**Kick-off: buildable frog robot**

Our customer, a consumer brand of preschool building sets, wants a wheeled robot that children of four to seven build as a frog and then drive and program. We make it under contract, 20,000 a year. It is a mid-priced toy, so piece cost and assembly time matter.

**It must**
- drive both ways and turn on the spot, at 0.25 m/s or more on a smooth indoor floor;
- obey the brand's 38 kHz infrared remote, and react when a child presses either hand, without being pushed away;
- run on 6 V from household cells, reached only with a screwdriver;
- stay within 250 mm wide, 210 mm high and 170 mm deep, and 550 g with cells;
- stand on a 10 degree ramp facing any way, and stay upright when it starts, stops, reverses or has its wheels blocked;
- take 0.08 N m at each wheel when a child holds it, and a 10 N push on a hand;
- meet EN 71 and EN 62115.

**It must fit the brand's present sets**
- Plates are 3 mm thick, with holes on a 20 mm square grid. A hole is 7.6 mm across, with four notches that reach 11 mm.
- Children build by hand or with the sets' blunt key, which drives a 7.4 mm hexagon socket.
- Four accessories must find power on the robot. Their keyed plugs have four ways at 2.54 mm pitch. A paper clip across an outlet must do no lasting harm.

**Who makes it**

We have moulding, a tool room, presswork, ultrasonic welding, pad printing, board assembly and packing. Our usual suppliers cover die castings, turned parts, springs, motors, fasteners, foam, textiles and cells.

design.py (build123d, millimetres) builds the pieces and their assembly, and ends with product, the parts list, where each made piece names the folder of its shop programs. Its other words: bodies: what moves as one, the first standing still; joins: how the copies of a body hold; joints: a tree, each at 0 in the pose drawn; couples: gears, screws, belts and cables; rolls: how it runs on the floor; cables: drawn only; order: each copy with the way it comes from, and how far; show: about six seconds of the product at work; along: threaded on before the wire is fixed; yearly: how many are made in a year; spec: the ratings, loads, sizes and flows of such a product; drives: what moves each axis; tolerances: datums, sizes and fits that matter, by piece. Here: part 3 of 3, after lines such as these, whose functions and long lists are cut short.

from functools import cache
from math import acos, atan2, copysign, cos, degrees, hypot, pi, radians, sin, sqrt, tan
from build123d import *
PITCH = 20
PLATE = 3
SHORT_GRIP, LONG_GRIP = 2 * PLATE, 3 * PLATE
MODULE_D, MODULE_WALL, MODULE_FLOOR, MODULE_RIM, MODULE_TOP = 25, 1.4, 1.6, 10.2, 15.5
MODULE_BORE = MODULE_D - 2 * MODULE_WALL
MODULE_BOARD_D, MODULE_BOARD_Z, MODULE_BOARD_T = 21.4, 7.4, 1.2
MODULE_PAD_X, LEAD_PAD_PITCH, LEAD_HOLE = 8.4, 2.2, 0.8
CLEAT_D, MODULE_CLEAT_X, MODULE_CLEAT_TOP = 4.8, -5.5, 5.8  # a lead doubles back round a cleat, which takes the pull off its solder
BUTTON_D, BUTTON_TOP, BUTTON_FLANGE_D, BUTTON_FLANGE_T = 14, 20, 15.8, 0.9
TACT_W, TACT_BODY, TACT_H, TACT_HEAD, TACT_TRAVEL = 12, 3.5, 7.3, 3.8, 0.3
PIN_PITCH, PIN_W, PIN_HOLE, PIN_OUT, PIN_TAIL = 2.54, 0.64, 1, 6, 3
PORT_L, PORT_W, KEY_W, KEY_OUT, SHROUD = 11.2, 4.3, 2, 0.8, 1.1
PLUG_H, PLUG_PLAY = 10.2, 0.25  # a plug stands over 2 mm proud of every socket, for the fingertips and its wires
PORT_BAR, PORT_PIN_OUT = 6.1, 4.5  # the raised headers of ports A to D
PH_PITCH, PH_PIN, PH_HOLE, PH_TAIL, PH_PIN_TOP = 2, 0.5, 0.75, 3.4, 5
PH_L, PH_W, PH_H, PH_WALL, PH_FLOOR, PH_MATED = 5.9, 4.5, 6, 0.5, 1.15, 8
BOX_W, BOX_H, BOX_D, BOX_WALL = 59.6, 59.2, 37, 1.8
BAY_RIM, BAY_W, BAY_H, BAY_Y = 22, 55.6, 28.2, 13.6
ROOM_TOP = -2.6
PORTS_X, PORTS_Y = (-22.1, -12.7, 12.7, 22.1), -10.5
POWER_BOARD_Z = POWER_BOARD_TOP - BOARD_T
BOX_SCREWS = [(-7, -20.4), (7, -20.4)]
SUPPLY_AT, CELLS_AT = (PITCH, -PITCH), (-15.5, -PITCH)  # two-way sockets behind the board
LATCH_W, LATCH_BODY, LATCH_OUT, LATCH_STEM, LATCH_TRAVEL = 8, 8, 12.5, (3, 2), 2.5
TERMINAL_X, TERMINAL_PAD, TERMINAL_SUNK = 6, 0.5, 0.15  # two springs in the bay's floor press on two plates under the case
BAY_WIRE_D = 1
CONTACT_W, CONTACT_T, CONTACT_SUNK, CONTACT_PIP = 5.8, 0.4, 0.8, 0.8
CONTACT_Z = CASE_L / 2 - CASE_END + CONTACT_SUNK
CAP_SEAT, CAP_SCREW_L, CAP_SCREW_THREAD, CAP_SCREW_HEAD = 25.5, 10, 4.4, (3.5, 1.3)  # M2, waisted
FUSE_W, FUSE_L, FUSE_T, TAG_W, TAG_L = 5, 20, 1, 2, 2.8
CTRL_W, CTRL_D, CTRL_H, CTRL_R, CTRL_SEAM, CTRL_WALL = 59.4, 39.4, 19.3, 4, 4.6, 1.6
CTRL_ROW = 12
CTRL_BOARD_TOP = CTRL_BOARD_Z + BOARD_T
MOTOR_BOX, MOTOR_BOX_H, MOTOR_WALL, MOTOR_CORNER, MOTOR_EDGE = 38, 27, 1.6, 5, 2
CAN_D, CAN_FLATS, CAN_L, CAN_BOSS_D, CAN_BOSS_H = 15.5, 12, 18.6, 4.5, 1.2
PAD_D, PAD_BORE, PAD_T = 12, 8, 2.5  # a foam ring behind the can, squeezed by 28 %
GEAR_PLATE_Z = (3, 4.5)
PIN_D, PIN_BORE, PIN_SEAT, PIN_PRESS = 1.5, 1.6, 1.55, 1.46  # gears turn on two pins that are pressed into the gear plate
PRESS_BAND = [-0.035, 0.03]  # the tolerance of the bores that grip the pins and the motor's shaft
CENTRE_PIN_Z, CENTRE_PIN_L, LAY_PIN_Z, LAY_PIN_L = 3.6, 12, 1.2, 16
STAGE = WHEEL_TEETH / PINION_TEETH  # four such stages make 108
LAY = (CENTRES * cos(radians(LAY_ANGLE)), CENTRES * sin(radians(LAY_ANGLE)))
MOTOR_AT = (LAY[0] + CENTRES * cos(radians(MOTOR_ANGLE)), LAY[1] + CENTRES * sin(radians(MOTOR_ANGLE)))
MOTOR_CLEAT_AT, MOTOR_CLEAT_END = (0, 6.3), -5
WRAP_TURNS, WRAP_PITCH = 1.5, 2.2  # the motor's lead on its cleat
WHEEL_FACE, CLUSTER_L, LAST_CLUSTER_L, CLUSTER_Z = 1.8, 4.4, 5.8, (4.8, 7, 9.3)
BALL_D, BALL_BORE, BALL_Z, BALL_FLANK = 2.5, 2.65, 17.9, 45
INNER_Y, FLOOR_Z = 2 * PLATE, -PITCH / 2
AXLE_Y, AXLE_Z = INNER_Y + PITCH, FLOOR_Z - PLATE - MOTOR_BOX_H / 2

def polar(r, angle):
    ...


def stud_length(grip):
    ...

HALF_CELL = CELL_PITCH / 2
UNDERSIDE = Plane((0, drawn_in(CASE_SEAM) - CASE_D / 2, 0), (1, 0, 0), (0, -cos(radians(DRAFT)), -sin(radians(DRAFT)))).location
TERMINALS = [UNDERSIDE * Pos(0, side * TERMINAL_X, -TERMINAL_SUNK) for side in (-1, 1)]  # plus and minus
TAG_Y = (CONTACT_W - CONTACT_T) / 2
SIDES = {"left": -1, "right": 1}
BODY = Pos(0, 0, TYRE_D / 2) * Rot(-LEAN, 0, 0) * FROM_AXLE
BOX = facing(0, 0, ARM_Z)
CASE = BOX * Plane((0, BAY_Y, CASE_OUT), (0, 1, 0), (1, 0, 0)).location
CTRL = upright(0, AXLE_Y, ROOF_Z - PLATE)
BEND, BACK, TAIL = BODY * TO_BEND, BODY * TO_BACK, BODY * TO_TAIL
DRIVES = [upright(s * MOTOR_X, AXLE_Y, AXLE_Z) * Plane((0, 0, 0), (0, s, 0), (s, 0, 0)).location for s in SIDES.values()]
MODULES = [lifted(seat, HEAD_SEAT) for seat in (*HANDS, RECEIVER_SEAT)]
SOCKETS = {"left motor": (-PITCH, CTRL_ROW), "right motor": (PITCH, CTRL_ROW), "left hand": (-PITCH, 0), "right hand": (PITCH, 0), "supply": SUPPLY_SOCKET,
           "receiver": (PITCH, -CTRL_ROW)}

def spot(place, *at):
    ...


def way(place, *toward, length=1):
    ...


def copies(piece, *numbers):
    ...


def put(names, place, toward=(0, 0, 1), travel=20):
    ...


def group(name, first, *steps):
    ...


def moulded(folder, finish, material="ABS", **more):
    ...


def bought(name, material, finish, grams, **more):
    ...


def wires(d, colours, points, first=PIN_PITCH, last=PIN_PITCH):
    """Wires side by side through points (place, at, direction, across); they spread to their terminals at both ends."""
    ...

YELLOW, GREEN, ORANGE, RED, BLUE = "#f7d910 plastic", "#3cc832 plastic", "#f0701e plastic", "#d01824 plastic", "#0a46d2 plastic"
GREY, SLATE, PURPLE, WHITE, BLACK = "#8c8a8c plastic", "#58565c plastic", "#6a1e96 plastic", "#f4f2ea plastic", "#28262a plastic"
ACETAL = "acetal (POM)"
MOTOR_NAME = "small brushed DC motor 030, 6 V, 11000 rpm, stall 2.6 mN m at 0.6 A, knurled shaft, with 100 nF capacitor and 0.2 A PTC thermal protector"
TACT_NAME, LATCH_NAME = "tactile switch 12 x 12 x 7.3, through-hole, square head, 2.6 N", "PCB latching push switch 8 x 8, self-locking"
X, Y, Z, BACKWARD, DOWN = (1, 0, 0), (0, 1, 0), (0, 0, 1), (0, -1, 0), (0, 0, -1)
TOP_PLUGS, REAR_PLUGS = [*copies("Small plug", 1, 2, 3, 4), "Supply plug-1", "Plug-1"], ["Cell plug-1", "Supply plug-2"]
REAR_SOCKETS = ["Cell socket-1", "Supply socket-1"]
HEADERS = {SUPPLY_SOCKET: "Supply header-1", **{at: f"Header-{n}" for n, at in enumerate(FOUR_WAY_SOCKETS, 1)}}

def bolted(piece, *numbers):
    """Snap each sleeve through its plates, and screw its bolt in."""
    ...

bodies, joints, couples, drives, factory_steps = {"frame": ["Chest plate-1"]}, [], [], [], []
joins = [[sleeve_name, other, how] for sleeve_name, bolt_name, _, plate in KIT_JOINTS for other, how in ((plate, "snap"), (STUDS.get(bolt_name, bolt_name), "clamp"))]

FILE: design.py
for n, (side, drive, module, colour) in enumerate(zip(SIDES, DRIVES, MODULES, ("Yellow", "Green")), 1):
    clusters, balls = [*copies("Cluster gear", 2 * n - 1, 2 * n), f"Last cluster-{n}"], copies("Clutch ball", 2 * n - 1, 2 * n)
    train = [(f"{side} wheel", (0, 0), [f"Output gear-{n}", f"Clutch spring-{n}", *balls, f"Output shaft-{n}", f"Hub-{n}", f"Tyre-{n}"]),
             (f"{side} third gear", LAY, [clusters[2]]), (f"{side} second gear", (0, 0), [clusters[1]]), (f"{side} first gear", LAY, [clusters[0]]),
             (f"{side} rotor", MOTOR_AT, [f"Motor pinion-{n}", f"Motor shaft-{n}"])]
    for name, at, members in train:
        bodies[name] = members
        joints.append({"name": name, "type": "hinge", "on": "frame", "moves": name, "at": spot(drive, *at, PITCH / 2), "axis": [1, 0, 0]})
    for slow, fast in zip(train, train[1:]):
        couples.append({"follows": fast[0], "drive": slow[0], "ratio": -STAGE, "between": [fast[2][0], slow[2][0]]})
    # 2.6 mN m x 108 x 0.65 gives 0.18 N m at stall, and the clutch slips at 0.08; its two halves are listed as one body
    drives.append({"joint": f"{side} wheel", "by": [f"Motor-{n}", f"Motor shaft-{n}"], "rated": 0.04, "peak": 0.08, "speed": 600, "brake": False})
    bodies[f"{side} button"] = [f"{colour} button-1", f"Tactile plunger-{n}"]
    joints.append({"name": f"{side} button", "type": "slide", "on": "frame", "moves": f"{side} button", "at": spot(module, 0, 0, BUTTON_TOP), "axis": way(module, *DOWN),
                   "range": [0, TACT_TRAVEL]})
    joins += [[f"Motor pinion-{n}", f"Motor shaft-{n}", "press"],  # on a knurl that is left undrawn
              [f"{colour} button-1", f"Tactile plunger-{n}", "press"],  # a light fit; what keeps the button is its flange
              [f"Centre pin-{n}", f"Gear plate-{n}", "press"], [f"Lay pin-{n}", f"Gear plate-{n}", "press"],
              [f"Hub-{n}", f"Output shaft-{n}", "snap"], [f"Tyre-{n}", f"Hub-{n}", "snap"], [f"Pupil-{n}", f"Eye-{n}", "glue"], [f"Motor pad-{n}", f"Motor lid-{n}", "glue"],
              [f"Switch cover-{n}", f"{colour} module base-1", "snap"], [f"Tactile switch-{n}", f"Switch board-{n}", "solder"]]
    factory_steps += [
        group(f"{side} shaft", f"Output shaft-{n}", put(f"Clutch spring-{n}", drive, X), put(balls[0], drive, X), put(balls[1], drive, (-1, 0, 0))),
        group(f"{side} train", f"Gear plate-{n}", put([f"Centre pin-{n}", f"Lay pin-{n}"], drive), put([f"Motor-{n}", f"Motor shaft-{n}"], drive, DOWN),
              *[put(name, drive) for name in (f"Motor pinion-{n}", *clusters, f"Output gear-{n}", f"@{side} shaft")]),
        group(f"{side} lid", f"Motor lid-{n}", put(f"Motor pad-{n}", drive)),
        group(f"{side} drive", f"Motor case-{n}", put(f"@{side} train", drive, DOWN, 55), put(f"@{side} lid", drive, DOWN),
              put(copies("Motor screw", *range(4 * n - 3, 4 * n + 1)), drive, DOWN)),
        group(f"{side} switch board", f"Switch board-{n}", put([f"Tactile switch-{n}", f"Tactile plunger-{n}"], module), put(f"{colour} button-1", module)),
        group(f"{side} switch", f"{colour} module base-1", put(f"@{side} switch board", module), put(f"Switch cover-{n}", module)),
        group(f"{side} road wheel", f"Hub-{n}", put(f"Tyre-{n}", drive, travel=25)),
        group(f"{side} eye", f"Eye-{n}", put(f"Pupil-{n}", BOX)),
    ]
bodies["power button"] = ["Power button-1", "Power switch stem-1"]
joints.append({"name": "power button", "type": "slide", "on": "frame", "moves": "power button", "at": spot(BOX, 0, PORTS_Y, BOX_D), "axis": way(BOX, *DOWN),
               "range": [0, LATCH_TRAVEL]})
joins += [
    ["Receiver dome-1", "Purple module base-1", "snap"], ["Infrared receiver-1", "Receiver board-1", "solder"],
    ["Battery case-1", "Battery housing-1", "snap"],
    ["Power button-1", "Power switch stem-1", "press"],  # a light fit; what keeps the button is its flange
    *[[name, "Power board-1", "solder"] for name in ("Power switch-1", *copies("Port header", 1, 2, 3, 4), *REAR_SOCKETS)],
    *[[name, "Controller board-1", "solder"] for name in HEADERS.values()],
    # The plugs hold by their contacts' springs, and are pulled off by hand
    *[[name, HEADERS[at], "press"] for name, at in zip(TOP_PLUGS, SOCKETS.values())],
    *[[*pair, "press"] for pair in zip(REAR_PLUGS, REAR_SOCKETS)],
    # The contacts hold by their barbs, and their springs press them home
    *[[name, "Battery case-1", "press"] for name in ("Bridge contact-1", "Plus contact-1", "Minus contact-1", "Terminal-1", "Terminal-2")],
    *[[name, "Battery cap-1", "press"] for name in copies("Bridge contact", 2, 3)],
    *[[name, "Battery housing-1", "press"] for name in copies("Bay contact", 1, 2)],
    ["Cell fuse-1", "Terminal-1", "solder"], ["Retaining ring-1", "Cap screw-1", "snap"],
    ["Insert-1", "Battery case-1", "press"],  # set hot, on a knurl that is left undrawn
]
order = [
    *factory_steps,
    group("receiver board", "Receiver board-1", put("Infrared receiver-1", MODULES[2])),
    group("receiver", "Purple module base-1", put("@receiver board", MODULES[2]), put("Receiver dome-1", MODULES[2])),
    group("power board", "Power board-1", put(copies("Port header", 1, 2, 3, 4), BOX), put(["Power switch-1", "Power switch stem-1"], BOX), put("Power button-1", BOX),
          put(REAR_SOCKETS, BOX, DOWN), put(REAR_PLUGS, BOX, DOWN)),
    group("battery box", "Battery housing-1", put(copies("Bay contact", 1, 2), BOX, travel=40), put("@power board", BOX, DOWN, 45), put("Battery cover-1", BOX, DOWN, 30),
          put(copies("Shell screw", 5, 6), BOX, DOWN, 35)),
    group("cap", "Battery cap-1", put(copies("Bridge contact", 2, 3), CASE, DOWN), put("Cap screw-1", CASE), put("Retaining ring-1", CASE, (-1, 0, 0), 5)),
    group("battery case", "Battery case-1", put("Insert-1", CASE), put(["Bridge contact-1", "Plus contact-1", "Minus contact-1"], CASE, travel=55),
          put(copies("Terminal", 1, 2), CASE * UNDERSIDE), {"put": ["Cell fuse-1"], "path": [way(CASE, *Y, length=2), way(CASE, *Z, length=50)]},
          put(copies("Cell", 1, 2, 3, 4), CASE, travel=55), put("@cap", CASE)),
    group("controller board", "Controller board-1", put([*HEADERS.values()], CTRL)),
    group("controller", "Controller cover-1", put("@controller board", CTRL, DOWN), put("Controller base-1", CTRL, DOWN), put(copies("Shell screw", 1, 2, 3, 4), CTRL, DOWN)),
    {"put": ["Chest plate-1"]},
    put("@battery box", BOX), *bolted("Yellow sleeve", 5, 6, 7),
    put(copies("U bracket", 1, 2), BODY, Y, 30),
    put(copies("Stalk", 1, 2), BOX), *bolted("Blue sleeve", 1, 2),
    put(copies("Arm", 1, 2), BODY, Y), *bolted("Red sleeve", 1, 2),
    put("@left drive", BODY, DOWN), put("@right drive", BODY, DOWN), *bolted("Yellow sleeve", 1, 2, 3, 4),
    put(copies("Bent strip", 1, 2), BODY, Y, 30), put("Cross strip-1", BODY, DOWN, 10), *bolted("Blue sleeve", 3, 4),
    put("@controller", BODY, Z, 30), *bolted("Yellow sleeve", 8, 9),
    put("Back plate-1", BACK), *bolted("Green sleeve", 1, 5),
    put("Tail bracket-1", BACK), *bolted("Green sleeve", 2),
    put(copies("Hand", 1, 2), BOX), *bolted("Green sleeve", 3, 4),
    put(copies("Eye disc", 1, 2), BOX), *bolted("Blue sleeve", 5, 6),
    *[put(f"@{side} road wheel", drive, travel=25) for side, drive in zip(SIDES, DRIVES)],
    put("@battery case", BOX, travel=30),
    put(TOP_PLUGS, CTRL),
]

PLUG_Z = CTRL_BOARD_TOP + PIN_PITCH + PLUG_H - 1  # wires leave the plugs sideways, just over the controller's top
DROP_Y = CTRL_D / 2 + 6
REAR_PLUG_Z, REAR_PIN_Z = [POWER_BOARD_Z - PIN_PITCH - length for length in (PLUG_H, PIN_OUT)]


def over_the_edge(x):
    """From the controller's top round its rear edge and down into the body."""
    return [(CTRL, (x, CTRL_D / 2, PLUG_Z), Y, X), (CTRL, (x, DROP_Y, PLUG_Z - 6), DOWN, X), (CTRL, (x, DROP_Y, -4), DOWN, X)]


def from_plug(name, lane=None):
    """Out of the plug's rear face; one in a front row swerves into a lane between the rear plugs."""
    x, y = SOCKETS[name]
    swerve = [(CTRL, (lane, y + CTRL_ROW - PORT_W / 2, PLUG_Z), Y, X)] if lane else []
    return [(CTRL, (x, y + PORT_W / 2 - PLUG_PLAY, PLUG_Z), Y, X), *swerve, *over_the_edge(lane or x)]


def doubled_back(place, at, r, heights, turn=1, across=Z):
    """Round a post from its +y side, a quarter turn from each height to the next: anticlockwise, or clockwise with turn -1."""
    return [(place, Vector(*at, z) + polar(r, 90 + turn * 90 * k), (*polar(turn, 180 + turn * 90 * k), 0), across) for k, z in enumerate(heights)]


def to_pads(module):
    """Round a module's cleat to the pads under its board."""
    return [*doubled_back(module, (MODULE_CLEAT_X, 0), CLEAT_D / 2 + 0.5, 3 * [4.3]), (module, (MODULE_PAD_X - 3.2, 0, 4.2), X, Y), (module, (MODULE_PAD_X, 0, MODULE_BOARD_Z), Z, Y)]


def motor_lead(side, drive):
    s, lane = SIDES[side], {"left": -38, "right": 22}[side]
    across, heights = (0, 0, s), [-k * WRAP_PITCH / 4 for k in range(round(4 * WRAP_TURNS) + 1)]
    return wires(1, ("red", "black"), [
        *from_plug(f"{side} motor"), (BODY, (lane, AXLE_Y + 25, 8), DOWN, X), (BODY, (lane, AXLE_Y + 25, FLOOR_Z - 1), DOWN, X),
        (drive, (s * MOTOR_BOX / 2, 9.3, 0), (-s, 0, 0), across), (drive, (s * 13, 9.3, 0), (-s, 0, 0), across),
        *doubled_back(drive, MOTOR_CLEAT_AT, CLEAT_D / 2 + 0.55, heights, s, across), (drive, (s * 4.2, 3.4, -7.2), DOWN, X),
        (drive, (MOTOR_AT[0], MOTOR_AT[1] + CAN_FLATS / 2 + 1.6, GEAR_PLATE_Z[0] - CAN_L + 1.3), DOWN, X)], last=6)


def hand_lead(side, module):
    s = SIDES[side]
    return wires(0.9, ("white", "black"), [
        *from_plug(f"{side} hand", s * 15.6), (BODY, (s * 26, 34, 36), (s, -1, -0.5), (0, 0, s)), (BODY, (s * 62, 19, 33), (s, 0, 0), (0, 0, s)),
        (module, (0, 0, -stud_length(SHORT_GRIP) - 1), Z, X), (module, (0, 0, MODULE_FLOOR), Z, X), *to_pads(module)], last=LEAD_PAD_PITCH)

# Rails: four AAA cells give 6 V, 1.2 A at most as both motors start. A 1.2 A resettable fuse lies in the case, ahead of its terminals. The bay's springs feed the
#   power board, whose guard transistor against reversed cells and main transistor, worked by the red button, supply the middle pins of ports A to D and the
#   supply lead: the button is the stop and cuts both drives. The controller makes 3.3 V, 20 mA, for its microcontroller and the receiver.
#   The four open ports share a 0.5 A resettable fuse on the power board, which cuts a short across their pins.
# Left and right motor, 0.6 A stalled and 0.3 A at the clutch's slip: one bridge each of the TB6612 (1.2 A), by the motor leads. Each motor's own PTC
#   cuts a stall, on any socket. There are no brakes or encoders.
# Left and right hand switch: a pulled-up input each, by the hand leads. Receiver: 3.3 V, ground and an input, by its three wires.
#   Every signal pin, the receiver's too, lies behind a resistor, so a plug in a wrong socket does no harm. The supply's plug enters only the supply's socket,
#   which has two ways, and the cells' plug is of another series.
cables = [
    *[cable for side, drive in zip(SIDES, DRIVES) for cable in motor_lead(side, drive)],
    *[cable for side, module in zip(SIDES, MODULES) for cable in hand_lead(side, module)],
    *wires(0.7, ("red", "white", "black"), [
        (CTRL, (SOCKETS["receiver"][0] - PIN_PITCH / 2, SOCKETS["receiver"][1] + PORT_W / 2 - PLUG_PLAY, PLUG_Z), Y, X), (CTRL, (13.2, -PORT_W / 2, PLUG_Z), Y, X),
        *over_the_edge(12.6), (BACK, (10, 14, -4), (0, 0.3, 1), X), (BACK, (10, 23, 8), (0.2, 1, 0.6), X),
        (MODULES[2], (MODULE_D / 2 + 5, 0, MODULE_BOARD_Z), (-1, 0, 0), Y), (MODULES[2], (MODULE_BORE / 2, 1.2, MODULE_BOARD_Z - 0.6), (-1, 0.6, 0), Y),
        (MODULES[2], (4, 3.6, 4.6), (-1, 0, -0.1), Z), *to_pads(MODULES[2])], last=LEAD_PAD_PITCH),
    *wires(1.2, ("red", "black"), [
        *from_plug("supply"), (BODY, (10, 36, 28), (0.4, -1, -0.6), X), (BOX, (*SUPPLY_AT, -PLATE - 3), Z, X), (BOX, (*SUPPLY_AT, 1), Z, X),
        *doubled_back(BOX, BOX_SCREWS[1], 4.7, 3 * [5.2]), (BOX, (*SUPPLY_AT, REAR_PLUG_Z), Z, X), (BOX, (*SUPPLY_AT, REAR_PIN_Z), Z, X)]),
    *wires(BAY_WIRE_D, ("red", "black"), [
        (BOX, (0, BAY_Y - 0.8, PLATE - 0.2), BACKWARD, X), (BOX, (0, BAY_Y - 5.5, PLATE - 0.55), BACKWARD, X), (BOX, (0, 2.5, PLATE - 0.55), BACKWARD, X),
        (BOX, (0, ROOM_TOP - 1, PLATE + 1.2), BACKWARD, X), (BOX, (-11, -13, PLATE + 1.8), (-1, -1, 0), X), (BOX, (*CELLS_AT, POWER_BOARD_Z - PH_MATED), Z, X),
        (BOX, (*CELLS_AT, POWER_BOARD_Z - PH_PIN_TOP), Z, X)], 2 * TERMINAL_X - CONTACT_W - 0.4, PH_PITCH),
    *wires(1, ("red",), [(CASE, (-HALF_CELL + 2.4, -HALF_CELL - 2.4, 0.9 - CONTACT_Z), (1, -1, 0.6), X), (CASE * TERMINALS[0], (-0.8, TAG_Y - FUSE_L + 1, -TAG_L), Y, X)]),
    *wires(1, ("black",), [(CASE, (HALF_CELL - 2.4, -HALF_CELL - 2.4, 0.9 - CONTACT_Z), (-1, 0, 1), X), (CASE, (0.4, -8.6, -19), Z, X), (CASE, (0, -8.8, 2), Z, X),
                           (CASE * TERMINALS[1], (0, TAG_Y - CONTACT_T, 0.2 - TAG_L), Y, X)]),
]

product = {
    "name": "UARO frog, a two-wheeled construction-kit robot",
    "yearly": 20000,
    "pieces": {
        "Chest plate": moulded("chest_plate", YELLOW),
        "Back plate": moulded("back_plate", ORANGE),
        "U bracket": moulded("u_bracket", ORANGE, "PC"),
        "Bent strip": moulded("bent_strip", ORANGE, "PC"),
        "Tail bracket": moulded("tail_bracket", YELLOW),
        "Cross strip": moulded("cross_strip", GREEN),
        "Stalk": moulded("stalk", GREEN, "PC"),
        "Arm": moulded("arm", GREEN, "PC"),
        "Hand": moulded("hand", YELLOW),
        "Eye disc": moulded("eye_disc", GREY),
        "Eye": moulded("eye", WHITE),
        "Pupil": moulded("pupil", BLACK),
        "Blue sleeve": moulded("long_sleeve", BLUE, ACETAL, flexible=True),
        "Red sleeve": moulded("long_sleeve", RED, ACETAL, flexible=True),
        "Yellow sleeve": moulded("short_sleeve", YELLOW, ACETAL, flexible=True),
        "Green sleeve": moulded("short_sleeve", GREEN, ACETAL, flexible=True),
        "Red bolt": moulded("long_bolt", RED, ACETAL),
        "Blue bolt": moulded("long_bolt", BLUE, ACETAL),
        "Green bolt": moulded("short_bolt", GREEN, ACETAL),
        "Yellow bolt": moulded("short_bolt", YELLOW, ACETAL),
        "Yellow module base": moulded("module_base", YELLOW),
        "Green module base": moulded("module_base", GREEN),
        "Purple module base": moulded("module_base", PURPLE),
        "Switch cover": moulded("switch_cover", "clear", "PC"),
        "Receiver dome": moulded("receiver_dome", "clear", "PC"),
        "Yellow button": moulded("hand_button", YELLOW),
        "Green button": moulded("hand_button", GREEN),
        "Battery housing": moulded("battery_housing", YELLOW),
        "Battery cover": moulded("battery_cover", YELLOW),
        "Power button": moulded("power_button", RED),
        "Battery case": moulded("battery_case", GREEN),
        "Battery cap": moulded("battery_cap", GREEN),
        "Controller base": moulded("controller_base", YELLOW),
        "Controller cover": moulded("controller_cover", GREEN),
        "Motor case": moulded("motor_case", SLATE),
        "Motor lid": moulded("motor_lid", SLATE),
        "Gear plate": moulded("gear_plate", BLACK, ACETAL),
        "Motor pinion": moulded("motor_pinion", WHITE, ACETAL),
        "Cluster gear": moulded("cluster_gear", WHITE, ACETAL),
        "Last cluster": moulded("last_cluster", WHITE, ACETAL),
        "Output gear": moulded("output_gear", WHITE, "PA6"),
        "Clutch spring": {"folder": "clutch_spring", "material": "spring steel", "finish": "steel"},
        "Output shaft": moulded("output_shaft", WHITE, ACETAL),
        "Hub": moulded("hub", YELLOW),
        "Tyre": moulded("tyre", "#454449 rubber", "TPE"),
        "Switch board": {"folder": "switch_board", "material": "FR4", "finish": WHITE},
        "Receiver board": {"folder": "receiver_board", "material": "FR4", "finish": WHITE},
        "Power board": {"folder": "power_board", "material": "FR4", "finish": "dark green plastic"},
        "Controller board": {"folder": "controller_board", "material": "FR4", "finish": "dark green plastic"},
        "Motor": bought(MOTOR_NAME, "steel", "zinc steel", 10.7),
        "Motor shaft": bought(MOTOR_NAME, "steel", "steel", 0.3),
        "Tactile switch": bought(TACT_NAME, "pa6", "grey plastic", 0.85),
        "Tactile plunger": bought(TACT_NAME, "pom", "grey plastic", 0.12),
        "Power switch": bought(LATCH_NAME, "pa66", "black plastic", 0.84),
        "Power switch stem": bought(LATCH_NAME, "pom", "white plastic", 0.11),
        "Infrared receiver": bought("infrared receiver TSOP38238, 38 kHz, 3.3 V", "epoxy", "black plastic", 0.3),
        "Header": bought("pin header, 1 x 4, 2.54 mm pitch, 3 A", "pa6", "black plastic", 0.24),
        "Supply header": bought("pin header, 1 x 2, 2.54 mm pitch, 3 A", "pa6", "black plastic", 0.12),
        "Port header": bought(f"raised pin header, 1 x 4, 2.54 mm pitch, {PORT_BAR} mm bar, 3 A", "pa6", "black plastic", 0.35),
        "Cell socket": bought("shrouded header JST B2B-PH-K, 2 ways, 2 mm pitch, 2 A", "pa66", "white plastic", 0.12),
        "Supply socket": bought("shrouded header, 2 ways, 2.54 mm pitch, 3 A, wide key", "pa66", "white plastic", 0.35),
        "Plug": bought("keyed wire-to-board plug, 4 ways, 2.54 mm pitch, 3 A", "pa66", "white plastic", 0.5),
        "Small plug": bought("keyed wire-to-board plug, 2 ways, 2.54 mm pitch, 3 A", "pa66", "white plastic", 0.3),
        "Cell plug": bought("keyed wire-to-board plug JST PHR-2, 2 ways, 2 mm pitch, 2 A", "pa66", "white plastic", 0.15),
        "Supply plug": bought("keyed wire-to-board plug, 2 ways, 2.54 mm pitch, 3 A, wide key", "pa66", "white plastic", 0.3),
        "Bridge contact": bought("AAA battery contact, dual, pip and conical spring 9 mm free", "spring steel", "nickel", 0.5, flexible=True),
        "Plus contact": bought("AAA battery contact, plus plate", "steel", "nickel", 0.15),
        "Minus contact": bought("AAA battery contact, conical spring 9 mm free", "spring steel", "nickel", 0.3, flexible=True),
        "Terminal": bought("battery contact plate with a right-angled solder tag", "steel", "nickel", 0.13),
        "Bay contact": bought("battery contact, conical spring 6 mm free", "spring steel", "nickel", 0.25, flexible=True),
        "Cell fuse": bought("resettable PTC strap fuse for battery packs, holds 1.2 A, 15 V", "nickel", "nickel", 0.35),
        "Cap screw": bought(f"captive pan-head screw M2 x {CAP_SCREW_L}, waisted", "steel", "zinc steel", 0.27,
                            threads=[{"male": True, "d": 2, "pitch": 0.4, "from": [0, 0, CAP_SCREW_THREAD - CAP_SCREW_L], "to": [0, 0, -CAP_SCREW_L]}]),
        "Retaining ring": {"bought": "DIN6799 1.5"},
        "Insert": {"bought": "INSERT M2x4"},
        "Cell": {"bought": "CELL AAA", "grams": 11.5},
        "Centre pin": bought(f"hardened dowel pin {PIN_D} m6 x {CENTRE_PIN_L}, steel, ISO 8734", "steel", "steel", 0.17),
        "Lay pin": bought(f"hardened dowel pin {PIN_D} m6 x {LAY_PIN_L}, steel, ISO 8734", "steel", "steel", 0.19),
        "Clutch ball": {"bought": f"BALL {BALL_D}"},
        "Motor pad": bought(f"self-adhesive foam washer {PAD_D} x {PAD_BORE} x {PAD_T}", "foam", "black rubber", 0.02),
        "Shell screw": {"bought": "TAPPING 2.2x9.5"},
        "Motor screw": {"bought": "TAPPING 1.7x6.5", "finish": "blackened steel"},
    },
    "bodies": bodies,
    "joins": joins,
    "joints": joints,
    "couples": couples,
    "drives": drives,
    "rolls": {"along": [0, -1, 0], "wheels": [["left wheel", "Tyre-1"], ["right wheel", "Tyre-2"]]},
    "cables": cables,
    "order": order,
    "show": [
        {"move": {"power button": LATCH_TRAVEL}, "seconds": 0.5},
        {"move": {"power button": 1.5, "left button": TACT_TRAVEL}, "seconds": 0.4},
        {"move": {"roll": 320, "left button": 0}, "seconds": 2},
        {"move": {"right button": TACT_TRAVEL}, "seconds": 0.4},
        {"move": {"roll": 0, "right button": 0}, "seconds": 2},
        {"move": {"power button": 0}, "seconds": 0.5},
    ],
    "tolerances": {
        "Gear plate": {"features": [{"at": [*at, sum(GEAR_PLATE_Z) / 2], "d": PIN_PRESS, "size": PRESS_BAND} for at in ((0, 0), LAY)]},
        "Motor pinion": {"features": [{"at": [0, 0, WHEEL_FACE / 2], "d": PIN_PRESS, "size": PRESS_BAND}]},
    },
    "spec": {
        "grams": 470,
        "volts": 6,
        "size": [220, None, None],
        "loads": [{"joint": drive["joint"], "newton_metres": drive["peak"]} for drive in drives],  # a child holds a wheel
    },
}
